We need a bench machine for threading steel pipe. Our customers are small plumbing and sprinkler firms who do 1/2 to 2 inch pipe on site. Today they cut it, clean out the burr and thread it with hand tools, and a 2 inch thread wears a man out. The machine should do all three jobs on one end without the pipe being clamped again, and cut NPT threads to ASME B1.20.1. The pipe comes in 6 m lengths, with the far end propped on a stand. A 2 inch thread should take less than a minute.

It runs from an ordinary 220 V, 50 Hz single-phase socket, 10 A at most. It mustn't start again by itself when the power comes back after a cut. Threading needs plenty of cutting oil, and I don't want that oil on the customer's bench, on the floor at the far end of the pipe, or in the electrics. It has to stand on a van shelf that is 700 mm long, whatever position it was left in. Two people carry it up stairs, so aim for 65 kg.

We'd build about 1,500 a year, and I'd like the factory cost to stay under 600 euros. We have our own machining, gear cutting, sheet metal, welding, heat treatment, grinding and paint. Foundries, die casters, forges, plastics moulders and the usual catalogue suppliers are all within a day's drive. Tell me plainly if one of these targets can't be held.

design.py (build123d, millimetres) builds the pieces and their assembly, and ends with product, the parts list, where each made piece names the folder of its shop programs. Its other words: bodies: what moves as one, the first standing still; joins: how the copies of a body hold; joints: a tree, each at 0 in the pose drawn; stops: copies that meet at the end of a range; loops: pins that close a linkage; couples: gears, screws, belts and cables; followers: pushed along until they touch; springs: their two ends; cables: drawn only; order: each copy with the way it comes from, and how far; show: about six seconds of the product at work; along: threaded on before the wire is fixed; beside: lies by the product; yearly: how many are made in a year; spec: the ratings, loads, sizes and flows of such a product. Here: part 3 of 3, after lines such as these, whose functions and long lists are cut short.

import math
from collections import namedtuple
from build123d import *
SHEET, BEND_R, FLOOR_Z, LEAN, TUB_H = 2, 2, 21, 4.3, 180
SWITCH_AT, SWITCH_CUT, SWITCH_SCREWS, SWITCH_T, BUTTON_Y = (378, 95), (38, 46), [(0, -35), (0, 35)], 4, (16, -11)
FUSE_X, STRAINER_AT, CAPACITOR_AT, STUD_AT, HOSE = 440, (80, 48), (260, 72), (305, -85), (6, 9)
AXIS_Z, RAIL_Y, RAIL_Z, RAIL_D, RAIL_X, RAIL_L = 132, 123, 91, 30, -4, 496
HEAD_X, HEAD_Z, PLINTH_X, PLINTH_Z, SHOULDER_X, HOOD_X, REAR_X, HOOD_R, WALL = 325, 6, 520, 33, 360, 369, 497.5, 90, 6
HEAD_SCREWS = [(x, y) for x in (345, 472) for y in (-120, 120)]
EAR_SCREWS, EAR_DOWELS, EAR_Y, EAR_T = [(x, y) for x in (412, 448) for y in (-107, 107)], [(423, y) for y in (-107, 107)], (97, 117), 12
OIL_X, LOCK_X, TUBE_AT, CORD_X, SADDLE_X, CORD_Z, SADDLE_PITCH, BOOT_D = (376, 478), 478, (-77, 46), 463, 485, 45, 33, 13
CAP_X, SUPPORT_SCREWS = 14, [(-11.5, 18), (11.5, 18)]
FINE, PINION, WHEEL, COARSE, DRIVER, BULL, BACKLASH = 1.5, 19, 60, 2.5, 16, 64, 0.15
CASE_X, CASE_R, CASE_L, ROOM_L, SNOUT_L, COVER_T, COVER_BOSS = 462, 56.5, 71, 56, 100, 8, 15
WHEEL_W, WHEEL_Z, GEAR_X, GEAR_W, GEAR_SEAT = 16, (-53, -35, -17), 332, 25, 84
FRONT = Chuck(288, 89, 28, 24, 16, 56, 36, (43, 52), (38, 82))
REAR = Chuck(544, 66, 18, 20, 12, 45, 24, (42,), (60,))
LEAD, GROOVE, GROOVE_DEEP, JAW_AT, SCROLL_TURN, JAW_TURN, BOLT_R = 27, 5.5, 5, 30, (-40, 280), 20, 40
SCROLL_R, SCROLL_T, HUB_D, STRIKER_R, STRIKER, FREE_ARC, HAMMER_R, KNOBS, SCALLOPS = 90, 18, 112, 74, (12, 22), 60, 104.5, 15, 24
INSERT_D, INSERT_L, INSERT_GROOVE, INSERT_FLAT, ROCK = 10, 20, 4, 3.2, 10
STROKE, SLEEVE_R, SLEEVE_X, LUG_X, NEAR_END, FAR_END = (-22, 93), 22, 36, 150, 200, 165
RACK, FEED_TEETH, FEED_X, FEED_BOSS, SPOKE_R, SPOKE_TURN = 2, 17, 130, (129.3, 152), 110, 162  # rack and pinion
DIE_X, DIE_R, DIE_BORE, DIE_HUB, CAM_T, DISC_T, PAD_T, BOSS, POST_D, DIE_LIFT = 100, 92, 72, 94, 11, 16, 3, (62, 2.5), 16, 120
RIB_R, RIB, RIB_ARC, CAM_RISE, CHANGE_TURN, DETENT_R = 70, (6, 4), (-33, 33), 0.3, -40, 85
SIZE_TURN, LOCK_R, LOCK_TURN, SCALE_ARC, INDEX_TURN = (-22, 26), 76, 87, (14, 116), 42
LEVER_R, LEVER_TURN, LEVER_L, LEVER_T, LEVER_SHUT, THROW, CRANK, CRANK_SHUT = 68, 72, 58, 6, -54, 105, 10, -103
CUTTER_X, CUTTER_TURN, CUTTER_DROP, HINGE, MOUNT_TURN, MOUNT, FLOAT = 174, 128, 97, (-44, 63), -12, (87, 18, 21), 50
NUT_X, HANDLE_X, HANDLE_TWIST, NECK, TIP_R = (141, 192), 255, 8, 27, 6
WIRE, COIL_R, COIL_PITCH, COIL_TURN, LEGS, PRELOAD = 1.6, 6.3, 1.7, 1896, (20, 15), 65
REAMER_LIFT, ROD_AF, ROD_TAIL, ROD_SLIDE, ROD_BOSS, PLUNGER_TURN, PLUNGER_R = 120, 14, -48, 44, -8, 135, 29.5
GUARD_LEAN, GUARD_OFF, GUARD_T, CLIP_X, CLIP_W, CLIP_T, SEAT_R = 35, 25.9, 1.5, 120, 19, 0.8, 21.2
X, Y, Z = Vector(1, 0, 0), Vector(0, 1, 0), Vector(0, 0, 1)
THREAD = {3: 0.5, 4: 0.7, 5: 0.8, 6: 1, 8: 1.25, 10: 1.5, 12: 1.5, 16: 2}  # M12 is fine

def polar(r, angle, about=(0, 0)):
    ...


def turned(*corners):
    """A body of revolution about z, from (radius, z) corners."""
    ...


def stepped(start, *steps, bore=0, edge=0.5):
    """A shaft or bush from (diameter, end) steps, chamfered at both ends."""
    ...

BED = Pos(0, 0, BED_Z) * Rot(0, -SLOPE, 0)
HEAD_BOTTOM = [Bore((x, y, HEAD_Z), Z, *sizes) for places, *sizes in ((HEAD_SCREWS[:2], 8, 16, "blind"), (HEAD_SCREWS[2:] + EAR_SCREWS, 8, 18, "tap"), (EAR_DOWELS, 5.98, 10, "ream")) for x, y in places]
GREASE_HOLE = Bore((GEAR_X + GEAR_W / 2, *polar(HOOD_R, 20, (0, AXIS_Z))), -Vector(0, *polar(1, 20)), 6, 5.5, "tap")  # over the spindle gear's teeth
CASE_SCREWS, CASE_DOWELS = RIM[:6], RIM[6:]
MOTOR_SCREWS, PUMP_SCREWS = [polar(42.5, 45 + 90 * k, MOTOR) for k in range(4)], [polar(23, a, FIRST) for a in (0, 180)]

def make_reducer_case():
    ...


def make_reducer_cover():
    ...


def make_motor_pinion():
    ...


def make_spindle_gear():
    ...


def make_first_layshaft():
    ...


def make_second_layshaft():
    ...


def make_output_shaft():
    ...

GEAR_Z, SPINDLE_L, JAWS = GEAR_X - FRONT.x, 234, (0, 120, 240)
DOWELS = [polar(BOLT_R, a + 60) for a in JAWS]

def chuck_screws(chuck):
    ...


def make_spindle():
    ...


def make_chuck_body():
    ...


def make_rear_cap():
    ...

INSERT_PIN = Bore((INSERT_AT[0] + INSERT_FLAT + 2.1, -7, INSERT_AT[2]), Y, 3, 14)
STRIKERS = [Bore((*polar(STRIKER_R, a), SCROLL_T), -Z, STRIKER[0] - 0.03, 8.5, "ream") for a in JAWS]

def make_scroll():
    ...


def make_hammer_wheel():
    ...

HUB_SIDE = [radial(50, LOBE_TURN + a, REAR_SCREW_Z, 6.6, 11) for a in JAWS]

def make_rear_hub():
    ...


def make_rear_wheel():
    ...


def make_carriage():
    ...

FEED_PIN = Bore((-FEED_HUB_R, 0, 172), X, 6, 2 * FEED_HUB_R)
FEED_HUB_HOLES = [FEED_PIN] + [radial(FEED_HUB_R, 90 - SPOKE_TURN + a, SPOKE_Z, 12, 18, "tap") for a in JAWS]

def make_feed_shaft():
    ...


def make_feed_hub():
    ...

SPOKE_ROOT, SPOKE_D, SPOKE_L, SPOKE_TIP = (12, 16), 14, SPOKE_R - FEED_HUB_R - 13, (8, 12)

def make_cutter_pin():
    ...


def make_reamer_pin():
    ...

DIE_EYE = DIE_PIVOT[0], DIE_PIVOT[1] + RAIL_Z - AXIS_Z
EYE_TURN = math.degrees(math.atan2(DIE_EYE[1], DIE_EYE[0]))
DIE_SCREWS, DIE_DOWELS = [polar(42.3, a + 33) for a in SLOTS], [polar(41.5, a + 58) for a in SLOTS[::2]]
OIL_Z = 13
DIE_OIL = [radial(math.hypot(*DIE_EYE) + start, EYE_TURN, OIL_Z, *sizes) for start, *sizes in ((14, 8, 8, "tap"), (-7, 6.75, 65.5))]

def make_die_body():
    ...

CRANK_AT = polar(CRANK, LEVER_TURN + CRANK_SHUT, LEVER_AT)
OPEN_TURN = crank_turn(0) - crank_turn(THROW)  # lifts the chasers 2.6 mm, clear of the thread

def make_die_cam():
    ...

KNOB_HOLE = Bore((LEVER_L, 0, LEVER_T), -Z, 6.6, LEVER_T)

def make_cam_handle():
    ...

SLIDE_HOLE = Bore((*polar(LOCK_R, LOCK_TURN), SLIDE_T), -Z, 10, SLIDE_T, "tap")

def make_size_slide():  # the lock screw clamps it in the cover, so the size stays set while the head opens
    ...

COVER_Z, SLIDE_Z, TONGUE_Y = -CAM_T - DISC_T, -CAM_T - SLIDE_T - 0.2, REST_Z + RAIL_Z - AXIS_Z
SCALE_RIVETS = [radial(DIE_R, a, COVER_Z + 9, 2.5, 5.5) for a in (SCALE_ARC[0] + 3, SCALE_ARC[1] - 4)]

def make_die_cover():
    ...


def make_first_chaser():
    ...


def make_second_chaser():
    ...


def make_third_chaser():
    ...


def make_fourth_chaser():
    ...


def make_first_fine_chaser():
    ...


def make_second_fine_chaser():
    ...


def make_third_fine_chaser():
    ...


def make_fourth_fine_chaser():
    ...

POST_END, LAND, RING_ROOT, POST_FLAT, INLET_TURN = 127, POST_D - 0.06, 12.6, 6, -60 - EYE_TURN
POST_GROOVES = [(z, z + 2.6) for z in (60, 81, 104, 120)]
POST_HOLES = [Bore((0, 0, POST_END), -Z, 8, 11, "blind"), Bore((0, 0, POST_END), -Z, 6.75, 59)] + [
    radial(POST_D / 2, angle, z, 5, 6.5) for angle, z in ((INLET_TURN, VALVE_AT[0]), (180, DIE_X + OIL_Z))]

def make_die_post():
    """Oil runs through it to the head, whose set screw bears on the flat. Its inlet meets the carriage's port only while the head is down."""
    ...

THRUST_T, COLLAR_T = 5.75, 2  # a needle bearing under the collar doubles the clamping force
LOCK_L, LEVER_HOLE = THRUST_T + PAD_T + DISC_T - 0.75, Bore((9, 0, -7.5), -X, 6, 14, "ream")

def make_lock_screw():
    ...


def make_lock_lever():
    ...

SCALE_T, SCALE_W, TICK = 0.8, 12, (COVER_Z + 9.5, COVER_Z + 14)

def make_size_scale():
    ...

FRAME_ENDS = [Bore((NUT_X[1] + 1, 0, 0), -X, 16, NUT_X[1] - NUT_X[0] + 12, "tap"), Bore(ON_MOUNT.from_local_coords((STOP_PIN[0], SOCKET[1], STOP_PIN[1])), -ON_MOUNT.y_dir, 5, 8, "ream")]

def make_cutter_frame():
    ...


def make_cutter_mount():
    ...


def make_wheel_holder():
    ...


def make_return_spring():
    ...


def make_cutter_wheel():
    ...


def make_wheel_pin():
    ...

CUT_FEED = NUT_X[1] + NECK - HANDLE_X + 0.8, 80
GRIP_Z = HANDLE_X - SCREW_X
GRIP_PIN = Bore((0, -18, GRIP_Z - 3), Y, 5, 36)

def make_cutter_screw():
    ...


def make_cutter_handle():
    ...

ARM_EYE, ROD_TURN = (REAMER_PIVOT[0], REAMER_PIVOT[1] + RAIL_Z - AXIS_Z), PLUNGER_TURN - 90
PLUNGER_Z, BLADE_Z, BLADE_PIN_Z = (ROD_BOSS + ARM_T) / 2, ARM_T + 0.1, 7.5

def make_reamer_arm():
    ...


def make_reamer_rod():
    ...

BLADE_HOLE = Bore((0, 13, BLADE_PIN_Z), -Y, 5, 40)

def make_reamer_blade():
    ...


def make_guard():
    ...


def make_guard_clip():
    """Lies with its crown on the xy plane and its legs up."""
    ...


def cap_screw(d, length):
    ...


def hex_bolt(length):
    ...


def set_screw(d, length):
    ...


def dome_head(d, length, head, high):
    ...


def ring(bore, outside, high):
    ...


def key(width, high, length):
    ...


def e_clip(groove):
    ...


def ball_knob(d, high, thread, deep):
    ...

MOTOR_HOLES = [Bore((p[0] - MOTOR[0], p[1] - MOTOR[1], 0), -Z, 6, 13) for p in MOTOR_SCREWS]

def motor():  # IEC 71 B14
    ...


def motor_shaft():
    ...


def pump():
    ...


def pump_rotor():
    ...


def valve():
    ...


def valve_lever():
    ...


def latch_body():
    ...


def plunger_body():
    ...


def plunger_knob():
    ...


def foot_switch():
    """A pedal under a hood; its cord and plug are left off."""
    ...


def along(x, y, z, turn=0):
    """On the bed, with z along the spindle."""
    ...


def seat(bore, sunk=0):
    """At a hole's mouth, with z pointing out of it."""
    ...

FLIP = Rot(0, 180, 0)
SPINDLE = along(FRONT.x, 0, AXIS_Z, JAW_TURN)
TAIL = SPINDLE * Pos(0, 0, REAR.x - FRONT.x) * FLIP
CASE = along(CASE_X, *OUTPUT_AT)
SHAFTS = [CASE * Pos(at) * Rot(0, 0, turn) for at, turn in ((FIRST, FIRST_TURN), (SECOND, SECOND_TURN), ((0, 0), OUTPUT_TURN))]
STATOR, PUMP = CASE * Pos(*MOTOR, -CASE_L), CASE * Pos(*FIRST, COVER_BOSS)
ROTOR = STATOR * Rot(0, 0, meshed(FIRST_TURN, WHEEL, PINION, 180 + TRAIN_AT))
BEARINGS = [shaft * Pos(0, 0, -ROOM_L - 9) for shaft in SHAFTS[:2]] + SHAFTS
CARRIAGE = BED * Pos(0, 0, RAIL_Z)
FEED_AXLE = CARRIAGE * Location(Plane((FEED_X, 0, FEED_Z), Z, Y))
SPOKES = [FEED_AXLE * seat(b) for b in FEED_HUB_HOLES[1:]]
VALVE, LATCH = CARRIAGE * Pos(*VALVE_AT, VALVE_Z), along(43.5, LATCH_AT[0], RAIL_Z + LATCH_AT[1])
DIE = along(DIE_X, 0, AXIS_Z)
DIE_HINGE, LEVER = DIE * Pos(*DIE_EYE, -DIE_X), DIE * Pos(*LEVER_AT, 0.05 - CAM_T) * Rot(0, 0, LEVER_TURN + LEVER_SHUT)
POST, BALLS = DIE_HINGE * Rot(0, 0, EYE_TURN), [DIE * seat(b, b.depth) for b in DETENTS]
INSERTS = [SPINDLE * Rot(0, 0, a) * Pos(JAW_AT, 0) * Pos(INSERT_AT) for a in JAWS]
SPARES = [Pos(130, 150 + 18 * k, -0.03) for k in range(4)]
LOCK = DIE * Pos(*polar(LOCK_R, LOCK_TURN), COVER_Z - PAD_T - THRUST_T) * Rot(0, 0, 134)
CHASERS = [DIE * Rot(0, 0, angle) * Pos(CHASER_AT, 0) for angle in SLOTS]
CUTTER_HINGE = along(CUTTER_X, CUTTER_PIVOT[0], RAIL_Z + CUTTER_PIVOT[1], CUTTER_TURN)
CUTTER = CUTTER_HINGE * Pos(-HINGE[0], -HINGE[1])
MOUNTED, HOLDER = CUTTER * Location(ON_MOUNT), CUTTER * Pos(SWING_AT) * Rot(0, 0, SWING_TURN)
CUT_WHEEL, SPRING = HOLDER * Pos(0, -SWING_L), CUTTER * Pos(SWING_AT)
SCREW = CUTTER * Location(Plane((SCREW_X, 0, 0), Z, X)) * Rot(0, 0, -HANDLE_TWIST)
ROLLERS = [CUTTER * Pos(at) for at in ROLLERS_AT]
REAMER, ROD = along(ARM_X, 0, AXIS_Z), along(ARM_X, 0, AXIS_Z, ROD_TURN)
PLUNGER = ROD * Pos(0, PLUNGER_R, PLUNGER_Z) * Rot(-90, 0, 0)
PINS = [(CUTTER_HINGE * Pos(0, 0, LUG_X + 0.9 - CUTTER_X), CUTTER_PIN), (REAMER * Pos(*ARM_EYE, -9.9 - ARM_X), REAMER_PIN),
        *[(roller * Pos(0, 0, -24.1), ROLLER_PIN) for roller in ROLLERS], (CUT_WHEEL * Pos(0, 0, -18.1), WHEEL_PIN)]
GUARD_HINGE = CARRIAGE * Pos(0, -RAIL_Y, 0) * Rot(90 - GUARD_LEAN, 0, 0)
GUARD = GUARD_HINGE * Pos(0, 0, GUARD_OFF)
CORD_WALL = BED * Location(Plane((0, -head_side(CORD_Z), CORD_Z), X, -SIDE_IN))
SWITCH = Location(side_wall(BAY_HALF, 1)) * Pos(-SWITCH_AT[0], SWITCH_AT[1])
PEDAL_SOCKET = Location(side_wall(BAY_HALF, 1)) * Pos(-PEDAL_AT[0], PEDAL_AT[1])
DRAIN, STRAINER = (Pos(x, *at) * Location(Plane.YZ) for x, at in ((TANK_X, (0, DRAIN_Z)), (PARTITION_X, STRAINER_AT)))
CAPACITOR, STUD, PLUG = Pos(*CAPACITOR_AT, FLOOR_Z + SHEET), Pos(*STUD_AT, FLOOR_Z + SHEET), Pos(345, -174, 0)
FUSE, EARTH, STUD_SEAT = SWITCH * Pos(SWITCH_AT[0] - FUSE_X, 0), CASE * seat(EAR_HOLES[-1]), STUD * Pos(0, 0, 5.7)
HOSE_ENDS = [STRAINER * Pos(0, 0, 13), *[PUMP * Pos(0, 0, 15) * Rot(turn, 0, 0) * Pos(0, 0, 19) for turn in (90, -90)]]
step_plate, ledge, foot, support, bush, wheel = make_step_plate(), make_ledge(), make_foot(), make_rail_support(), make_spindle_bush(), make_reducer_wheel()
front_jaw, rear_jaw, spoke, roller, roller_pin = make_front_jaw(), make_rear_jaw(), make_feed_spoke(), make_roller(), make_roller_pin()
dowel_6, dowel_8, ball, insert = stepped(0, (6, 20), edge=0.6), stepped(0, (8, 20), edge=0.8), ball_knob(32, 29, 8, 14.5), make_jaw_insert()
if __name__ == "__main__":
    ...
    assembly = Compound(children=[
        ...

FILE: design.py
        *[BED * Pos(0, y, 0) * Rot(90, 0, 0) * support for y in (-RAIL_Y, RAIL_Y)],  # Rail support
        *[along(SHEET, side * RAIL_Y + y, z) * hex_bolt(16) for side in (-1, 1) for y, z in SUPPORT_SCREWS],  # Support screw
        CASE * make_reducer_case(),  # Reducer case-1
        CASE * make_reducer_cover(),  # Reducer cover-1

        *[CASE * Pos(*at, COVER_T) * cap_screw(6, 20) for at in CASE_SCREWS],  # Cover screw
        *[CASE * Pos(*at, -9) * stepped(0, (6, 16), edge=0.6) for at in CASE_DOWELS],  # Case dowel
        *[BED * seat(b, 9) * dowel_6 for b in HEAD_BOTTOM[8:]],  # Reducer dowel
        *[BED * seat(b, -EAR_T) * cap_screw(8, 25) for b in HEAD_BOTTOM[4:8]],  # Reducer screw
        *[place * ring(5.3, 10, 1) for place in (EARTH, EARTH * Pos(0, 0, 1), STUD_SEAT)],  # Earth terminal
        *[place * ring(5.1, 9.2, 1.2) for place in (EARTH * Pos(0, 0, 2), STUD_SEAT * Pos(0, 0, 1))],  # Earth washer
        EARTH * Pos(0, 0, 3.2) * cap_screw(5, 12),  # Earth screw-1
        STATOR * motor(),  # Motor-1
        ROTOR * motor_shaft(),  # Motor shaft-1
        *[CASE * Pos(*at, -ROOM_L - 6) * cap_screw(6, 20) for at in MOTOR_SCREWS],  # Motor screw
        ROTOR * Pos(4, 0, 17) * key(5, 5, 20),  # Motor key-1
        ROTOR * Pos(0, 0, 16) * make_motor_pinion(),  # Motor pinion-1
        SHAFTS[0] * make_first_layshaft(),  # First layshaft-1
        SHAFTS[1] * make_second_layshaft(),  # Second layshaft-1
        SHAFTS[2] * make_output_shaft(),  # Output shaft-1
        *[shaft * Pos(0, 0, z) * wheel for shaft, z in zip(SHAFTS, WHEEL_Z)],  # Reducer wheel
        *[shaft * Pos(6.5, 0, z + WHEEL_W / 2) * key(6, 6, 14) for shaft, z in zip(SHAFTS, WHEEL_Z)],  # Wheel key
        *[place * ring(15, 20.4, 9) for place in BEARINGS],  # Inner ring
        *[place * ring(20.9, 32, 9) for place in BEARINGS],  # Outer ring
        CASE * Pos(0, 0, 3 - SNOUT_L) * ring(25, 32, 12),  # Large inner ring-1
        CASE * Pos(0, 0, 3 - SNOUT_L) * ring(32.5, 47, 12),  # Large outer ring-1
        PUMP * pump(),  # Pump-1
        SHAFTS[0] * Pos(0, 0, COVER_BOSS) * pump_rotor(),  # Pump rotor-1
        *[CASE * Pos(*at, COVER_BOSS + 6) * cap_screw(5, 16) for at in PUMP_SCREWS],  # Pump screw
        *[place * ring(HOSE[1], HOSE[1] + 1.2, 5) for place in HOSE_ENDS],  # Hose clip
        SPINDLE * make_spindle(),  # Spindle-1
        SPINDLE * Pos(GEAR_SEAT / 2 - 5, 0, GEAR_Z + GEAR_W / 2) * key(12, 8, 22),  # Spindle key-1
        SPINDLE * Pos(0, 0, GEAR_Z) * make_spindle_gear(),  # Spindle gear-1
        SPINDLE * make_hammer_wheel(),  # Hammer wheel-1
        SPINDLE * make_scroll(),  # Scroll-1
        *[SPINDLE * seat(b, b.depth - 0.5) * stepped(0, STRIKER, edge=1) for b in STRIKERS],  # Striker pin
        *[SPINDLE * Rot(0, 0, a) * Pos(JAW_AT, 0) * front_jaw for a in JAWS],  # Front jaw
        *[place * insert for place in INSERTS],  # Jaw insert
        *[SPINDLE * Rot(0, 0, a) * Pos(JAW_AT, 0) * seat(INSERT_PIN, 13) * ring(1.8, 3, 12) for a in JAWS],  # Insert pin
        SPINDLE * make_chuck_body(),  # Chuck body-1
        *[SPINDLE * Pos(*at, -10) * dowel_8 for at in DOWELS],  # Chuck dowel
        *[SPINDLE * Pos(*at, 7 - FRONT.thick) * FLIP * cap_screw(6, 35) for at in chuck_screws(FRONT)],  # Chuck screw
        TAIL * make_rear_hub(),  # Rear hub-1
        *[TAIL * seat(b) * dome_head(6, 16, 10.5, 3.3) for b in HUB_SIDE],  # Hub screw
        TAIL * make_rear_wheel(),  # Rear wheel-1
        *[TAIL * Rot(0, 0, a) * Pos(JAW_AT, 0) * rear_jaw for a in JAWS],  # Rear jaw
        TAIL * make_rear_cap(),  # Rear cap-1
        *[TAIL * Pos(*at, 7 - REAR.thick) * FLIP * cap_screw(6, 20) for at in chuck_screws(REAR)],  # Cap screw
        CARRIAGE * make_carriage(),  # Carriage-1
        FEED_AXLE * make_feed_shaft(),  # Feed shaft-1
        FEED_AXLE * make_feed_hub(),  # Feed hub-1

        FEED_AXLE * seat(FEED_PIN, 52) * ring(3.6, 6, 50),  # Feed pin-1
        *[place * spoke for place in SPOKES],  # Feed spoke
        *[place * Pos(0, 0, SPOKE_L) * ball for place in SPOKES],  # Ball knob
        VALVE * valve(),  # Oil valve-1
        VALVE * Pos(0, 0, -21) * valve_lever(),  # Valve lever-1
        LATCH * latch_body(),  # Latch body-1
        LATCH * stepped(-23, (9, -6), (6, 37), edge=1),  # Latch pin-1
        DIE * make_die_body(),  # Die body-1
        *[DIE * Pos(*at, -10) * dowel_6 for at in DIE_DOWELS],  # Die dowel
        CHASERS[0] * make_first_chaser(),  # First chaser-1
        CHASERS[1] * make_second_chaser(),  # Second chaser-1
        CHASERS[2] * make_third_chaser(),  # Third chaser-1
        CHASERS[3] * make_fourth_chaser(),  # Fourth chaser-1
        *[place * turned((1.3, 0), (2, 0), (2, 9), (0, 9), (0, 5.7), (1.3, 5.7)) for place in BALLS],  # Detent body
        *[place * Pos(0, 0, 1.25) * Sphere(1.25) for place in BALLS],  # Detent ball
        SPARES[0] * make_first_fine_chaser(),  # First fine chaser-1

        SPARES[1] * make_second_fine_chaser(),  # Second fine chaser-1
        SPARES[2] * make_third_fine_chaser(),  # Third fine chaser-1
        SPARES[3] * make_fourth_fine_chaser(),  # Fourth fine chaser-1
        Pos(390, 290, 0) * foot_switch(),  # Foot switch-1
        DIE * make_die_cam(),  # Die cam-1
        LEVER * make_cam_handle(),  # Cam handle-1
        LEVER * Pos(LEVER_L, 0) * FLIP * ball_knob(25, 22.5, 6, 11),  # Lever knob-1
        LEVER * seat(KNOB_HOLE) * dome_head(6, 16, 10.5, 3.3),  # Knob screw-1
        DIE * Pos(0, 0, SLIDE_Z) * make_size_slide(),  # Size slide-1
        DIE * make_die_cover(),  # Die cover-1
        *[DIE * Pos(*at, COVER_Z + 4) * FLIP * cap_screw(6, 35) for at in DIE_SCREWS],  # Die screw
        LOCK * ring(10.1, 24, THRUST_T),  # Lock bearing-1
        LOCK * make_lock_screw(),  # Lock screw-1
        LOCK * seat(LEVER_HOLE) * make_lock_lever(),  # Lock lever-1
        DIE * make_size_scale(),  # Size scale-1
        *[DIE * seat(b, -SCALE_T) * dome_head(2.5, 6, 5, 1.6) for b in SCALE_RIVETS],  # Scale rivet
        POST * make_die_post(),  # Die post-1
        *[DIE_HINGE * Pos(0, 0, (start + end) / 2) * Torus((POST_D + RING_ROOT) / 4, 1) for start, end in POST_GROOVES],  # Post seal
        DIE_HINGE * seat(POST_HOLES[0]) * set_screw(8, 8),  # Post plug-1
        DIE * seat(DIE_OIL[0]) * set_screw(8, 8),  # Post screw-1
        DIE * Pos(*DIE_EYE, 0.8) * ring(POST_D, 22, 1.2),  # Post shim-1
        MOUNTED * make_cutter_mount(),  # Cutter mount-1
        PINS[0][0] * make_cutter_pin(),  # Cutter pin-1
        CUTTER * make_cutter_frame(),  # Cutter frame-1
        CUTTER * seat(FRAME_ENDS[1]) * stepped(-10, (5, 0)),  # Stop pin-1
        *[place * roller for place in ROLLERS],  # Roller
        *[place * roller_pin for place, _ in PINS[2:4]],  # Roller pin
        HOLDER * make_wheel_holder(),  # Wheel holder-1
        CUT_WHEEL * make_cutter_wheel(),  # Cutter wheel-1
        PINS[4][0] * make_wheel_pin(),  # Wheel pin-1
        SCREW * make_cutter_screw(),  # Cutter screw-1
        HOLDER * Pos(0, 0, -20) * ring(6, 10, 40),  # Holder pin-1
        SPRING * make_return_spring(),  # Return spring-1
        SCREW * Pos(0, 0, GRIP_Z) * make_cutter_handle(),  # Cutter handle-1
        SCREW * seat(GRIP_PIN, 32) * ring(3, 5, 28),  # Handle pin-1
        *[place * Pos(0, 0, p.grip + 0.05) * e_clip(p.clip) for place, p in PINS[:2]],  # Hinge clip
        *[place * Pos(0, 0, p.grip + 0.05) * e_clip(p.clip) for place, p in PINS[2:]],  # Axle clip
        REAMER * make_reamer_arm(),  # Reamer arm-1
        PINS[1][0] * make_reamer_pin(),  # Reamer pin-1
        ROD * make_reamer_rod(),  # Reamer rod-1
        PLUNGER * plunger_body(),  # Reamer latch-1
        PLUNGER * plunger_knob(),  # Reamer knob-1
        ROD * Pos(0, 0, BLADE_Z) * make_reamer_blade(),  # Reamer blade-1
        ROD * Pos(0, 0, BLADE_Z) * seat(BLADE_HOLE, 27) * ring(3, 5, 26),  # Blade pin-1
        GUARD * make_guard(),  # Guard-1
        GUARD * Pos(CLIP_X, 0) * Rot(180, 0, -90) * make_guard_clip(),  # Guard clip-1
        GUARD * Pos(CLIP_X, 0, GUARD_T) * stepped(-5.4, (5.8, -GUARD_T - CLIP_T), (4, 0), (8.4, 1.7), bore=2.45, edge=1),  # Guard rivet-1
    ])

YELLOW, BLACK, GREY, DARK, BRIGHT = "#f2b000 paint", "black paint", "#303236 paint", "blackened steel", "zinc steel"
MILD, ALLOY, IRON, C45, TOUGH, GEAR_STEEL, TOOL, FREE = ("mild steel S235", "aluminium A356", "ductile iron", "steel C45", "alloy steel 42CrMo4",
                                                         "case-hardening steel 16MnCr5", "tool steel O1", "free-cutting steel 11SMnPb30")
CHASER_NAMES, SPARE_NAMES = ([f"{place} {kind}" for place in ("First", "Second", "Third", "Fourth")] for kind in ("chaser", "fine chaser"))
MADE = {
    (MILD, YELLOW): "Tank end, Partition, Bay shell, Step plate, Bay end, Ledge, Foot, Hatch, Tray, Drip deck",
    ("steel DC01", YELLOW): "Tank shell", ("steel DC01", BLACK): "Chip tray, Guard", ("steel DC01", BRIGHT): "Cord saddle",
    ("spring steel", BLACK): "Guard clip", ("spring steel", "steel"): "Return spring", ("aluminium 5052-H32", GREY): "Size scale", ("phosphor bronze", "bronze"): "Spindle bush",
    (ALLOY, YELLOW): "Headstock, Carriage, Rail support", (ALLOY, "aluminium"): "Reducer case, Reducer cover",
    (IRON, BLACK): "Hammer wheel, Rear wheel, Die body, Die cover, Cutter frame, Cutter handle, Reamer arm",
    (IRON, "steel"): "Die cam", (IRON, DARK): "Chuck body, Rear hub, Rear cap",
    (C45, "steel"): "Plain rail, Rack rail, Spindle, Spindle gear, Front jaw, Rear jaw", (C45, DARK): "Cutter mount, Wheel holder, Cutter screw, Die post, Feed shaft",
    (TOUGH, DARK): "Scroll, Reamer rod, Cam handle, Size slide",
    (GEAR_STEEL, "steel"): "Motor pinion, First layshaft, Second layshaft, Output shaft, Reducer wheel, Roller",
    (GEAR_STEEL, DARK): "Roller pin, Wheel pin", (MILD, DARK): "Guide tube",
    (TOOL, "steel"): ", ".join(CHASER_NAMES + SPARE_NAMES) + ", Jaw insert, Cutter wheel, Reamer blade",
    (FREE, DARK): "Cutter pin, Reamer pin, Feed hub, Feed spoke", (FREE, "chrome"): "Lock screw, Lock lever",
}
STANDARD = {
    "ISO4762 M8x20": "Headstock screw", "ISO4762 M8x25": "Reducer screw", "ISO4017 M8x16": "Support screw", "ISO4762 M6x8": "Stop screw",
    "ISO4762 M6x20": "Cover screw, Cap screw, Motor screw", "ISO7380 M6x16": "Hub screw, Knob screw", "ISO4762 M6x35": "Chuck screw, Die screw",
    "ISO4762 M5x12": "Earth screw", "ISO4762 M5x16": "Pump screw", "ISO7045 M4x8": "Saddle screw", "TAPPING 4.2x9.5": "Hatch screw, Deck screw, Switch screw, Pedal screw",
    "ISO4026 M8x10": "Rail screw", "ISO4026 M8x8": "Post screw, Post plug", "ISO4032 M8": "Capacitor nut", "ISO4035 M12x1.5": "Strainer nut",
    "ISO4032 M5": "Earth nut", "ISO4035 M12x1": "Fuse nut", "ISO2338 8x20": "Chuck dowel", "ISO2338 6x20": "Die dowel, Reducer dowel", "ISO2338 6x16": "Case dowel",
    "DIN6799 9": "Hinge clip", "DIN6799 6": "Axle clip", "ORING 12x2": "Post seal",
    "BEARING 6002": "Inner ring, Outer ring", "BEARING 6005": "Large inner ring, Large outer ring",
}


def thread(d, start, end, male=True, pitch=None):
    return {"male": male, "d": d, "pitch": pitch or THREAD[d], "from": Vector(start), "to": Vector(end)}


def tapped(bores):
    return [thread(b.d, b.at, Vector(b.at) + b.way * b.depth, False) for b in bores]


def unit(bought, material="steel", finish="steel", grams=None, *threads):
    return {"bought": bought, "material": material, "finish": finish, **({"grams": grams} if grams else {}), **({"threads": threads} if threads else {})}


MOTOR_NAME, PUMP_NAME = "single-phase induction motor IEC 71 B14, 220 V 750 W intermittent, 2800 rpm, with thermal cut-out", "gear oil pump 4 l/min with relief valve, barbs for 6 mm hose"
SWITCH_NAME, VALVE_NAME = "no-volt-release start and stop switch with mushroom button, 2-pole, 250 V 16 A", "oil cock M10 with crimped 6 x 9 hose"
LATCH_NAME, PLUNGER_NAME = "sprung index plunger M12x1.5 x 30, pin 6, travel 6, without knob", "index plunger M12x1.5, pin 6, travel 6, no rest position"
DETENT_NAME = "sprung ball detent M4, 9 long, 4 to 9 N"
UNITS = {
    "Motor": unit(MOTOR_NAME, "aluminium", "grey paint", 8500, *tapped(MOTOR_HOLES)),
    "Motor shaft": unit(MOTOR_NAME, "steel", "steel", 60),
    "Pump": unit(PUMP_NAME, "cast iron", DARK, 220), "Pump rotor": unit(PUMP_NAME),
    "Switch": unit(SWITCH_NAME, "pa66", "black plastic", 110), "Start button": unit(SWITCH_NAME, "pa66", "green plastic", 3), "Stop button": unit(SWITCH_NAME, "pa66", "red plastic", 6),
    "Pedal socket": unit("2-pole panel socket with cap, 250 V 16 A, for the foot switch", "pa66", "black plastic", 25),
    "Foot switch": unit("hooded foot switch, closed only while held down, 250 V 16 A, with 2 m cord and 2-pole plug", "pa66", "black plastic", 450),
    "Oil valve": unit(VALVE_NAME, "steel", DARK, 80, thread(10, Z * 0, Z * 9)), "Valve lever": unit(VALVE_NAME, "steel", DARK),
    "Latch body": unit(LATCH_NAME, "steel", BRIGHT, 20, thread(12, Z * 0, Z * 30)), "Latch pin": unit(LATCH_NAME, "steel", BRIGHT),
    "Reamer latch": unit(PLUNGER_NAME, "steel", BRIGHT, 16, thread(12, Z * -1, Z * -20)), "Reamer knob": unit(PLUNGER_NAME, "steel pin, blackened, with a pa6 knob", "black", 16),
    "Detent body": unit(DETENT_NAME, MILD, DARK, 0.67, thread(4, Z * 0, Z * 9)), "Detent ball": unit(DETENT_NAME, "hardened steel", "hardened steel"),
    "Striker pin": unit("hardened dowel pin 12 m6 x 22, steel, ISO 8734", "hardened steel, 60 HRC", "ground steel"),
    "Grease nipple": unit("cone-headed grease nipple M6", "steel", BRIGHT, 3.1, thread(6, Z * 0, Z * -5.5)),
    "Deck seal": unit("self-adhesive closed-cell NBR foam strip 8 x 5", "foam NBR", "black rubber"), "Hose clip": unit("single-ear hose clip 9.5 x 5", "stainless steel 304"),  # it squeezes the hose onto the barbs; its ear is left off
    "Capacitor": unit("motor run capacitor 20 uF 450 V, 40 x 94, M8 stud", "pp", "white plastic", 140, thread(8, Z * -10, Z * 0)),
    "Strainer": unit("suction strainer 36 x 45 with M12x1.5 bulkhead tail for 6 mm hose", "brass", "brass", 60, thread(12, Z * 0, Z * 12)),
    "Strainer seal": unit("bonded seal M12, 12.7 x 18 x 1.5, nitrile, 400 bar", "steel", BRIGHT),
    "Drain nut": unit("weld nut DIN 929 M8x1", MILD, YELLOW, 5, thread(8, Z * 0, Z * 6.5, False, 1)),
    "Drain plug": unit("taper plug DIN 906 M8x1", "steel", DARK, 2, thread(8, Z * 0, Z * -8, pitch=1)),  # its 1:16 taper is drawn straight
    "Fuse holder": unit("panel fuse holder M12x1 with slow fuse 5 x 20, 8 A 250 V", "pa66", "black plastic", 8, thread(12, Z * -12, Z * 0, pitch=1)),
    "Earth stud": unit("weld stud M5 x 16, ISO 13918 PT, steel 4.8, copper plated", MILD, "copper", 2.2, thread(5, Z * 1, Z * 16)),
    "Earth washer": unit("spring lock washer M5, DIN 127 B, 5.1 x 9.2 x 1.2", "steel", BRIGHT),
    "Lock bearing": unit("needle thrust bearing AXK 1024 with washers LS and AS, 10 x 24 x 5.75"),  # cage and washers as one ring
    "Post shim": unit("shim ring 16 x 22 x 1.2, steel, DIN 988"),  # its thickness is picked to suit the cast lug
    "Ball knob": unit("ball knob DIN 319 C32, M8", "bakelite", "black plastic", 22, thread(8, Z * 0, Z * 14.5, False)),
    "Lever knob": unit("ball knob DIN 319 C25, M6", "bakelite", "black plastic", 11, thread(6, Z * 0, Z * 11, False)),
    "Plug": unit("mains plug CEE 7/7, 16 A, with adapter and 2 m cord 3 x 1 mm2", "pvc", "black plastic", 250),
    "Cord boot": unit("cord guard 13 x 7", "rubber", "black rubber"), "Oil cap": unit("ribbed oil hole plug 8", "LDPE", "red plastic"),
    "Earth terminal": unit("ring terminal M5", "copper", "tinned"),
    "Motor key": unit("parallel key DIN 6885 A 5 x 5 x 20"), "Wheel key": unit("parallel key DIN 6885 A 6 x 6 x 14"),
    "Spindle key": unit("parallel key DIN 6885 A 12 x 8 x 22"), "Stop pin": unit("grooved pin ISO 8740 5 x 10"),
    "Scale rivet": unit("round head grooved pin ISO 8746 2.5 x 6", "steel", BRIGHT), "Guard rivet": unit("steel blind rivet 4 x 6, dome, zinc steel, grip 1 to 2.5", MILD, BRIGHT) | {"set": True},
    **{name: unit(f"slotted spring pin ISO 8752 {size}", "spring steel", DARK) for name, size in (
        ("Feed pin", "6 x 50"), ("Holder pin", "10 x 40"), ("Handle pin", "5 x 28"), ("Insert pin", "3 x 12"), ("Blade pin", "5 x 26"))},
}
PIECES = {name: {"folder": name.lower().replace(" ", "_"), "material": material, "finish": finish} for (material, finish), names in MADE.items() for name in names.split(", ")}
PIECES |= {name: {"bought": size} for size, names in STANDARD.items() for name in names.split(", ")} | UNITS
PIECES["Guard clip"]["flexible"] = PIECES["Return spring"]["flexible"] = True
for name, threads in (("Cutter screw", [thread(16, Z * 4, Z * (GRIP_Z - NECK))]), ("Cutter frame", tapped(FRAME_ENDS[:1])), ("Feed hub", tapped(FEED_HUB_HOLES[1:])),
                      ("Size slide", tapped([SLIDE_HOLE])), ("Feed spoke", [thread(SPOKE_ROOT[0], Z * -SPOKE_ROOT[1], Z * 0)]), ("Lock screw", [thread(10, Z * (LOCK_L - 15), Z * LOCK_L)])):
    PIECES[name]["threads"] = threads


def copies(names):
    """"Foot*4, Ledge-2, Tray": all four feet, the second ledge and the tray."""
    found = []
    for name in names.split(", "):
        piece, _, count = name.partition("*")
        found += [name] if "-" in name else [f"{piece}-{k + 1}" for k in range(int(count or 1))]
    return found


def way(place, direction=Z):
    return (place * Pos(direction)).position - place.position


def joint(name, kind, on, place, limits=None, axis=Z, **more):
    return {"name": name, "type": kind, "on": on, "moves": name, "at": place.position, "axis": way(place, axis), **({"range": limits} if limits else {}), **more}


def put(names, direction=None, travel=60):
    step = {"put": [names] if names[0] == "@" else copies(names)}
    return step | ({"path": direction} if isinstance(direction, list) else {"from": direction, "travel": travel} if direction else {})


def group(name, direction, travel, *steps):
    return {"group": name, "steps": list(steps)}, put("@" + name, direction, travel)


def each(name, places, travel=40, direction=Z):
    return [put(f"{name}-{k + 1}", way(place, direction), travel) for k, place in enumerate(places)]


def cable(d, finish, *points):
    """Through frame points, or (body, point)."""
    bodies, at = zip(*[p if isinstance(p[0], str) else ("frame", p) for p in [p if isinstance(p, tuple) else tuple(p) for p in points]])
    at = [Vector(p) for p in at]
    return {"d": d, "finish": finish, "through": [[body, p, (at[min(k + 1, len(at) - 1)] - at[max(k - 1, 0)]).normalized()] for k, (body, p) in enumerate(zip(bodies, at))]}


def spot(place, x=0, y=0, z=0):
    return (place * Pos(x, y, z)).position


AHEAD, ABOVE = way(BED, X), way(BED)
OPEN_GUARD, JAW_RATIO, JAW_RANGE = 115, -LEAD / 360, [-LEAD * turn / 360 for turn in SCROLL_TURN[::-1]]
FEED_RATIO = -math.radians(RACK * FEED_TEETH / 2)
CAM_TURN, SET, SPARE_SET = (SIZE_TURN[0] + OPEN_TURN, SIZE_TURN[1]), {"size": 0, "die head": 0}, ", ".join(SPARE_NAMES)
BOOT_END, BOOT_IN, TERMINALS = spot(CORD_WALL, CORD_X + 68, -10, BOOT_D / 2), spot(CORD_WALL, CORD_X, 0, -8), [spot(STATOR, 112, y, -50) for y in (-15, -5, 5, 15)]
MAINS = BOOT_IN, spot(BED, 476, -94, 44)

product = {
    "name": "Pipe threading machine",
    "yearly": 1500,
    "pieces": PIECES,
    "bodies": {name: copies(names) for name, names in {
        "frame": "Tank shell", "start": "Start button", "stop": "Stop button", "motor": "Motor shaft, Motor key, Motor pinion",
        "first layshaft": "First layshaft, Reducer wheel-1, Wheel key-1, Inner ring-1, Inner ring-3, Pump rotor",
        "second layshaft": "Second layshaft, Reducer wheel-2, Wheel key-2, Inner ring-2, Inner ring-4",
        "output shaft": "Output shaft, Reducer wheel-3, Wheel key-3, Large inner ring, Inner ring-5",
        "spindle": "Spindle, Spindle key, Spindle gear, Chuck body, Chuck dowel*3, Chuck screw*6, Rear hub, Hub screw*3, Rear cap, Cap screw*3",
        "scroll": "Scroll, Striker pin*3", "hammer wheel": "Hammer wheel", "rear wheel": "Rear wheel",
        **{f"{name} {k}": pieces.format(k) for name, pieces in (("front jaw", "Front jaw-{0}, Insert pin-{0}"), ("insert", "Jaw insert-{0}"), ("rear jaw", "Rear jaw-{0}")) for k in (1, 2, 3)},
        "carriage": "Carriage, Oil valve, Latch body, Cutter pin, Reamer pin, Hinge clip*2", "valve": "Valve lever", "latch": "Latch pin",
        "feed wheel": "Feed shaft, Feed hub, Feed pin, Feed spoke*3, Ball knob*3", "guard": "Guard, Guard clip, Guard rivet",
        "die head": "Die body, Die dowel*2, Detent body*4, Detent ball*4, Die cover, Die screw*4, Size scale, Scale rivet*2, Die post, Post seal*4, Post plug, Post screw, Post shim",
        "size": "Size slide, Lock bearing", "cam": "Die cam", "lever": "Cam handle, Knob screw, Lever knob", "lock": "Lock screw, Lock lever", **{name.lower(): name for name in CHASER_NAMES},
        "cutter": "Cutter mount", "cutter frame": "Cutter frame, Stop pin, Roller pin*2, Axle clip*2, Holder pin, Return spring",
        "holder": "Wheel holder, Wheel pin, Axle clip-3", "cutter screw": "Cutter screw, Cutter handle, Handle pin",
        "cutter wheel": "Cutter wheel", "roller 1": "Roller-1", "roller 2": "Roller-2",
        "reamer": "Reamer arm, Reamer latch", "reamer knob": "Reamer knob", "reamer rod": "Reamer rod, Reamer blade, Blade pin"}.items()},
    "beside": copies(SPARE_SET + ", Foot switch"),

    # Screws that turn with the spindle have thread locker, and the threads in the oil path have sealant; these are not listed as joins
    "joins": [[a, b, how] for how, pairs in {
        "weld": [("Tank shell", "Tank end, Partition, Bay shell, Step plate*2, Tray, Foot*2, Earth stud"), ("Bay shell", "Step plate*2, Bay end, Ledge*2, Foot-3, Foot-4"),
                 ("Tray", "Step plate*2, Partition"), ("Tank end", "Drain nut")],
        "press": [("Headstock", "Spindle bush*2, Oil cap*2, Guide tube, Reducer dowel*2"), ("Reducer case", "Case dowel*2, Outer ring*2, Large outer ring"),
                  ("First layshaft", "Reducer wheel-1, Inner ring-1, Inner ring-3"),
                  ("Second layshaft", "Reducer wheel-2, Inner ring-2, Inner ring-4"), ("Output shaft", "Reducer wheel-3, Large inner ring, Inner ring-5"),
                  ("Motor shaft", "Motor pinion"), ("Spindle", "Spindle gear, Chuck dowel*3"), ("Scroll", "Striker pin*3"), ("Feed hub", "Feed pin"), ("Die body", "Die dowel*2"), ("Die cover", "Scale rivet*2"),
                  ("Lock screw", "Lock lever"), ("Cutter frame", "Stop pin, Holder pin"), ("Cutter handle", "Handle pin"), ("Reamer blade", "Blade pin"),
                  *[(f"Front jaw-{k}", f"Insert pin-{k}") for k in (1, 2, 3)]],
        "glue": [("Drip deck", "Deck seal")], "rests": [("Tray", "Chip tray")]}.items() for first, others in pairs for a in copies(first) for b in copies(others)],

    "joints": [
        *[joint(name, "slide", "frame", SWITCH * Pos(0, y), [0, 3], -Z) for name, y in zip(("start", "stop"), BUTTON_Y)],
        joint("motor", "hinge", "frame", ROTOR), *[joint(name, "hinge", "frame", shaft) for name, shaft in zip(("first layshaft", "second layshaft", "output shaft"), SHAFTS)],
        joint("spindle", "hinge", "frame", SPINDLE), joint("scroll", "hinge", "spindle", SPINDLE, SCROLL_TURN),
        joint("hammer wheel", "hinge", "scroll", SPINDLE, [-FREE_ARC, 0], holds_by="hand"), joint("rear wheel", "hinge", "spindle", TAIL, SCROLL_TURN),
        *[joint(f"{end} jaw {k + 1}", "slide", "spindle", chuck * Rot(0, 0, a), JAW_RANGE, X) for end, chuck in (("front", SPINDLE), ("rear", TAIL)) for k, a in enumerate(JAWS)],
        *[joint(f"insert {k + 1}", "hinge", f"front jaw {k + 1}", place, [-ROCK, ROCK], holds_by="load") for k, place in enumerate(INSERTS)],
        joint("carriage", "slide", "frame", CARRIAGE, STROKE, X), joint("feed wheel", "hinge", "carriage", FEED_AXLE, [s / FEED_RATIO for s in STROKE[::-1]]),
        joint("valve", "hinge", "carriage", VALVE * Pos(0, 0, -21), [0, 90], X, holds_by=copies("Valve lever, Oil valve")),
        joint("guard", "hinge", "carriage", GUARD_HINGE, [0, OPEN_GUARD], X, holds_by=copies("Guard clip, Carriage")),
        joint("latch", "slide", "carriage", LATCH, [0, 6], -Z),
        joint("die head", "hinge", "carriage", DIE_HINGE, [0, DIE_LIFT], after={"latch": 6, "guard": OPEN_GUARD}),
        joint("size", "hinge", "die head", DIE, SIZE_TURN, after={"lock": -90, "lever": 0, "die head": 0}, holds_by=copies("Size slide, Die cover")),
        joint("lock", "screw", "size", LOCK, [-2160, 0], pitch=THREAD[10], comes_out=True),
        joint("lever", "hinge", "cam", LEVER, [0, THROW], after=SET), joint("cam", "hinge", "die head", DIE, CAM_TURN),
        *[joint(name.lower(), "slide", "die head", place, [-CAM_RISE * turn for turn in CAM_TURN[::-1]], X) for name, place in zip(CHASER_NAMES, CHASERS)],
        joint("cutter", "hinge", "carriage", CUTTER_HINGE, [-CUTTER_DROP, 0], holds_by="hand"), joint("cutter frame", "slide", "cutter", MOUNTED, [0, FLOAT], X, holds_by="load"),
        joint("holder", "hinge", "cutter frame", HOLDER, [-36, 26]),
        joint("cutter screw", "screw", "cutter frame", SCREW, [s * 360 / THREAD[16] for s in CUT_FEED], pitch=THREAD[16], comes_out=True),
        joint("cutter wheel", "hinge", "holder", CUT_WHEEL), *[joint(f"roller {k + 1}", "hinge", "cutter frame", place) for k, place in enumerate(ROLLERS)],
        joint("reamer", "hinge", "carriage", REAMER * Pos(ARM_EYE), [0, REAMER_LIFT], after={"guard": OPEN_GUARD}),
        joint("reamer knob", "slide", "reamer", PLUNGER, [0, 6]), joint("reamer rod", "slide", "reamer", ROD, [0, ROD_SLIDE], after={"reamer knob": 6}, comes_out=True)],
    "loops": [{"between": ["size", "lever"], "type": "slot", "at": spot(DIE, *CRANK_AT, -CAM_T - 3), "axis": AHEAD, "along": way(DIE, Vector(CRANK_AT).normalized())}],
    "stops": [{"joint": name, "at": at, "between": copies(pair)} for name, ends, pairs in (
        ("carriage", STROKE, ("Carriage, Rail support", "Carriage, Stop screw")), ("die head", (0, DIE_LIFT), ("Die cover, Carriage", "Die body, Carriage")),
        ("size", SIZE_TURN, ["Lock screw, Die cover"] * 2), ("lever", (0, THROW), ["Cam handle, Die cam"] * 2), ("cutter", (-CUTTER_DROP, 0), ["Cutter mount, Carriage"] * 2),
        ("cutter frame", (0, FLOAT), ["Stop pin, Cutter mount"] * 2), ("cutter screw", [CUT_FEED[0] * 360 / THREAD[16]], ["Cutter handle, Cutter frame"]),
        *[(f"insert {k}", (-ROCK, ROCK), [f"Jaw insert-{k}, Insert pin-{k}"] * 2) for k in (1, 2, 3)],
        ("reamer", (0, REAMER_LIFT), ["Reamer arm, Carriage"] * 2), ("reamer rod", [0], ["Reamer blade, Reamer arm"]), ("hammer wheel", (-FREE_ARC, 0), ["Hammer wheel, Striker pin"] * 2),
        ("scroll", SCROLL_TURN, ["Scroll, Front jaw"] * 2), ("rear wheel", SCROLL_TURN, ["Rear wheel, Rear jaw"] * 2)) for at, pair in zip(ends, pairs)],
    "couples": [{"follows": follows, "drive": drive, "ratio": ratio, "between": copies(pair)} for follows, drive, ratio, pair in (
        ("first layshaft", "motor", -PINION / WHEEL, "Reducer wheel-1, Motor pinion"), ("second layshaft", "first layshaft", -PINION / WHEEL, "Reducer wheel-2, First layshaft"),
        ("output shaft", "second layshaft", -PINION / WHEEL, "Reducer wheel-3, Second layshaft"), ("spindle", "output shaft", -DRIVER / BULL, "Spindle gear, Output shaft"),
        ("carriage", "feed wheel", FEED_RATIO, "Rack rail, Feed shaft"),
        *[(f"front jaw {k}", "scroll", JAW_RATIO, f"Front jaw-{k}, Scroll") for k in (1, 2, 3)],
        *[(f"rear jaw {k}", "rear wheel", JAW_RATIO, f"Rear jaw-{k}, Rear wheel") for k in (1, 2, 3)],
        *[(name.lower(), "cam", -CAM_RISE, f"{name}, Die cam") for name in CHASER_NAMES])],
    "followers": [{"joint": "holder", "between": copies("Wheel holder, Cutter screw"), "toward": 1}],
    "springs": [{"copy": "Return spring-1", "from": ["cutter frame", spot(SPRING, -LEGS[0], COIL_R, -4.5)], "to": ["holder", spot(HOLDER, COIL_R + 0.5, -LEGS[1], 4.5)]}],
    "cables": [
        cable(7, "black rubber", spot(PLUG, 57, -11, 16), (425, -182, 19), (490, -166, 44), (540, -158, 58), (556, -160, 46), (520, -164, 38), (450, -152, 36), (385, -148, 16),
              (372, -156, 26), (420, -164, 54), (475, -174, 46), (515, -176, 18), (534, -174, 36), (512, -170, 52), (503, -164, 36), (515, -158, 72), (533, -156, 125), BOOT_END + Vector(11, 0, -26), BOOT_END,
              *[spot(CORD_WALL, CORD_X + x, 0, z) for x, z in ((45, BOOT_D / 2), (7, BOOT_D / 2), (0, 0))], BOOT_IN),
        *[cable(2.5, finish, *MAINS, spot(BED, 484, -60, -20), spot(BED, 484, -20, -120), spot(BED, 475, 100, -110), end)
          for finish, end in (("brown plastic", spot(FUSE, 0, 0, -30)), ("blue plastic", spot(SWITCH, 5.5, 10, -49)))],
        cable(2.5, "brown plastic", spot(FUSE, 5, 0, -22), spot(SWITCH, -32, 16, -48), spot(SWITCH, -5.5, 10, -49)),
        cable(2.5, "green plastic", *MAINS, spot(BED, 474, -91, -12), spot(BED, 448, -95, -22), spot(EARTH, 0, 0, 0.5) + Y * 5),
        cable(2.5, "green plastic", spot(EARTH, 0, 0, 1.5) - Y * 5, spot(BED, 410, -120, -50), (345, -92, 40), spot(STUD_SEAT, 5, 0, 0.5)),
        cable(2.5, "blue plastic", spot(SWITCH, 5.5, 0, -49), spot(BED, 365, 88, -73.5), TERMINALS[1]),
        # The foot switch joins the next two
        cable(2.5, "brown plastic", spot(SWITCH, -5.5, 0, -49), (383, 90, 88), spot(PEDAL_SOCKET, -5, 0, -24)),
        cable(2.5, "brown plastic", spot(PEDAL_SOCKET, 5, 0, -24), (362, 97, 72), TERMINALS[0]),
        *[cable(2.5, "black plastic", end, spot(CAPACITOR, 45, 15, 102 + y / 2), spot(CAPACITOR, 0, y, 94)) for y, end in zip((-8, 8), TERMINALS[2:])],
        cable(HOSE[1], "clear", spot(STRAINER, 0, 0, 12), spot(STRAINER, 0, 0, 30), (240, 99, 34), (330, 98, 32), (470, 75, 36), *[spot(PUMP, 0, -y, 15) for y in (55, 34, 18)]),
        # This hose also slides through the guide tube as the carriage moves
        cable(HOSE[1], "#b8a020 plastic", spot(PUMP, 0, 18, 15), spot(PUMP, 0, 34, 15), spot(BED, 486, 20, 10), spot(BED, 480, -70, 30), spot(BED, 440, -98, 42), spot(BED, 370, TUBE_AT[0] - 3, TUBE_AT[1]),
              spot(BED, HEAD_X + 10, *TUBE_AT), spot(BED, HEAD_X - 62, *TUBE_AT), ("carriage", spot(VALVE, 60, 0, -21)), ("carriage", spot(VALVE, 38, 0, -21)), ("carriage", spot(VALVE, 25, 0, -21)))],
    "order": [
        put("Tank shell"), put("Earth stud", Z, 160), *group("tank end", Z, 140, put("Tank end"), put("Drain nut", X)), put("Partition", Z, 150), put("Bay shell", X), put("Step plate*2", Z, 160),
        put("Bay end", X), put("Ledge*2", Z), put("Foot*4", -Z, 30), put("Tray", ABOVE),
        put("Drain plug", -X), *group("strainer", [-X * 30, Z * 160], 0, put("Strainer"), put("Strainer seal", X)), put("Strainer nut", [X * 30, Z * 160]), put("Hose clip-1", [X * 25, Z * 160]),
        put("Capacitor", Z, 160), put("Capacitor nut", -Z, 12), put("Switch, Start button, Stop button", way(SWITCH)), put("Switch screw*2", way(SWITCH)),
        put("Pedal socket", way(PEDAL_SOCKET)), put("Pedal screw*2", way(PEDAL_SOCKET)),
        put("Fuse holder", way(FUSE)), put("Fuse nut", [-way(FUSE) * 35, Z * 80]), *[put(name, Z, 160) for name in ("Earth nut-1", "Earth terminal-3", "Earth washer-2", "Earth nut-2")],
        *group("head", ABOVE, 170, put("Headstock"), put("Spindle bush-1", -AHEAD), put("Spindle bush-2", AHEAD), put("Guide tube", -AHEAD), put("Reducer dowel*2", -ABOVE), put("Grease nipple", way(BED * seat(GREASE_HOLE))),
               *group("reducer", -ABOVE, 120, put("Reducer case"), put("Inner ring-1, Outer ring-1", AHEAD, 80), put("Inner ring-2, Outer ring-2", AHEAD, 80),
                      put("Large inner ring, Large outer ring", AHEAD, 110), put("Case dowel*2", AHEAD),
                      *group("motor", -AHEAD, 60, put("Motor, Motor shaft"), put("Motor key", way(ROTOR, X)), put("Motor pinion", AHEAD)),
                      put("Motor screw*4", AHEAD, 90), put("Output shaft", -AHEAD, 120), put("Wheel key-3", [way(SHAFTS[2], X) * 8, AHEAD * 40]),
                      *[step for k, name in enumerate(("First layshaft", "Second layshaft")) for step in group(
                          name, AHEAD, 90, put(name), put(f"Wheel key-{k + 1}", way(SHAFTS[k], X)), put(f"Reducer wheel-{k + 1}", -AHEAD))],
                      put("Reducer wheel-3", AHEAD), *[put(f"Inner ring-{k}, Outer ring-{k}", AHEAD) for k in (3, 4, 5)], put("Reducer cover", AHEAD),
                      put("Cover screw*6", AHEAD), put("Pump, Pump rotor", AHEAD), put("Pump screw*2", AHEAD), *[put(f"Hose clip-{k + 1}", way(HOSE_ENDS[k]), 20) for k in (1, 2)]),
               put("Reducer screw*4", -ABOVE, 130), *[put(name, -ABOVE, 130) for name in ("Earth terminal-1", "Earth terminal-2", "Earth washer-1", "Earth screw")],
               *group("spindle", -AHEAD, 220, put("Spindle"), put("Spindle key", way(SPINDLE, X)), put("Spindle gear", AHEAD, 210)),
               put("Rear hub", AHEAD), *each("Hub screw", [TAIL * seat(b) for b in HUB_SIDE], 24), put("Rear wheel", AHEAD), put("Rear jaw*3", AHEAD), put("Rear cap", AHEAD), put("Cap screw*3", AHEAD),
               put("Chuck dowel*3", -AHEAD), put("Hammer wheel", -AHEAD), *group("scroll", -AHEAD, 80, put("Scroll"), put("Striker pin*3", AHEAD)),
               *[step for k, place in enumerate(INSERTS, 1) for step in group(f"jaw {k}", -AHEAD, 60, put(f"Front jaw-{k}"), put(f"Jaw insert-{k}", -AHEAD), put(f"Insert pin-{k}", way(place, -Y)))],
               put("Chuck body", -AHEAD), put("Chuck screw*6", -AHEAD), put("Oil cap*2", ABOVE),
               put("Cord boot", way(CORD_WALL)), put("Cord saddle", way(CORD_WALL)), put("Saddle screw*2", way(CORD_WALL))),
        *[put(f"Headstock screw-{k + 1}", [-ABOVE * 24, Vector(-4 * (x > 400), -math.copysign(6, y)), -ABOVE * 170]) for k, (x, y) in enumerate(HEAD_SCREWS)],
        put("Hatch", -Z, 25), put("Hatch screw*4", -Z, 20),
        *group("deck", [-AHEAD * 75, ABOVE * 60], 0, put("Drip deck"), put("Deck seal", AHEAD)), put("Deck screw*2", Y), put("Chip tray", [-AHEAD * 12, ABOVE * 60]),
        put("Plain rail, Rack rail", -AHEAD, 520), put("Rail screw*2", ABOVE), put("Stop screw", ABOVE),
        put("Carriage", -AHEAD, 240), put("Rail support*2", -AHEAD), *[put(f"Support screw-{k}", [AHEAD * 18, ABOVE * 34, Y * math.copysign(90, k - 2.5)]) for k in (1, 2, 4, 3)],
        put("Feed shaft", [-Y * 100, ABOVE * 100]), put("Feed hub", Y), put("Feed pin", ABOVE), *each("Feed spoke", SPOKES), *each("Ball knob", SPOKES),
        put("Oil valve, Valve lever", [-ABOVE * 10, AHEAD * 24, ABOVE * 7, AHEAD * 60, Y * 60, ABOVE * 200]),
        *group("cutter", way(MOUNTED, X), 60, put("Cutter frame"), put("Cutter mount", way(MOUNTED, -X), 90), put("Stop pin", way(MOUNTED, Y)),
               put("Roller*2", way(CUTTER, X), 30), put("Roller pin*2", -AHEAD), *each("Axle clip", ROLLERS, 15, -X),
               *group("holder", way(CUTTER, -Y), 90, put("Wheel holder"), put("Return spring", way(HOLDER, -X)), put("Cutter wheel", way(CUTTER, -X)), put("Wheel pin", -AHEAD), put("Axle clip-3", way(CUTTER, -X))),
               put("Holder pin", AHEAD), put("Cutter screw", way(SCREW), 100), put("Cutter handle", way(SCREW)), put("Handle pin", way(SCREW, Y))),
        put("Cutter pin", [-AHEAD * 53.5, ABOVE * 30, -Y * 80]), put("Hinge clip-1", way(CUTTER, -X), 20),
        *group("reamer", ABOVE, 80, put("Reamer arm"), *group("cone", AHEAD, 70, put("Reamer rod"), put("Reamer blade", AHEAD), put("Blade pin", way(PLUNGER))), put("Reamer latch, Reamer knob", way(PLUNGER))),
        put("Reamer pin", -AHEAD), put("Hinge clip-2", -Y, 20),
        *group("die head", ABOVE, 200, put("Die body"), put("Die dowel*2", -AHEAD), put(", ".join(CHASER_NAMES), -AHEAD),
               *[put(f"Detent body-{k}, Detent ball-{k}", AHEAD) for k in (1, 2, 3, 4)], put("Die cam", -AHEAD),
               *group("lever", -AHEAD, 30, put("Cam handle"), put("Knob screw", AHEAD), put("Lever knob", -AHEAD)), put("Size slide", -AHEAD),
               *group("die cover", -AHEAD, 50, put("Die cover"), put("Size scale", ABOVE), *each("Scale rivet", [DIE * seat(b) for b in SCALE_RIVETS])),
               put("Die screw*4", -AHEAD), put("Lock bearing", -AHEAD), *group("lock", -AHEAD, 40, put("Lock screw"), put("Lock lever", way(LOCK, X)))),
        put("Post shim", ABOVE, 40), *group("post", -AHEAD, 90, put("Die post"), put("Post seal*4", AHEAD, 80), put("Post plug", AHEAD)), put("Post screw", way(DIE * seat(DIE_OIL[0]))), put("Latch body, Latch pin", -AHEAD),
        *group("guard", way(GUARD), 60, put("Guard"), put("Guard clip", -way(GUARD)), put("Guard rivet", way(GUARD))), put("Plug", -Y), put(SPARE_SET, Y), put("Foot switch", Y)],
    "show": [{"move": {"scroll": 110, "rear wheel": 110}, "seconds": 0.8}, {"move": {"start": 3}, "seconds": 0.2},
             {"move": {"start": 0, "motor": -25000, "feed wheel": 80 / FEED_RATIO}, "seconds": 1.6, "steady": True},
             {"move": {"motor": -31000, "lever": THROW, **SET}, "seconds": 0.4, "steady": True},
             {"move": {"motor": -40000, "feed wheel": 0, "guard": OPEN_GUARD, "latch": 6}, "seconds": 0.6, "steady": True},
             {"move": {"motor": -45000, "lever": 0, "reamer knob": 6, **SET}, "seconds": 0.3, "steady": True},
             {"move": {"motor": -54000, "die head": DIE_LIFT, "size": 0, "lever": 0}, "seconds": 0.6, "steady": True},
             {"move": {"motor": -58000, "reamer rod": ROD_SLIDE}, "seconds": 0.3, "steady": True},
             {"move": {"motor": -67000, "reamer knob": 0, "cutter": 1 - CUTTER_DROP, "cutter frame": 31}, "seconds": 0.6, "steady": True},
             {"move": {"motor": -76000, "cutter screw": -1080}, "seconds": 0.8, "steady": True}],
    "spec": {"volts": 220, "watts": 750, "grams": 74000, "loads": [{"joint": "spindle", "newton_metres": 275}],
             "flows": [{"of": "oil", "bar": 2, "in": spot(VALVE, 10, 0, -21), "out": spot(DIE, *polar(DIE_BORE / 2 + 12, EYE_TURN), OIL_Z), "bore": 3,
                        "open": {"die head": 0}, "shut": {"die head": DIE_LIFT}}]},
}
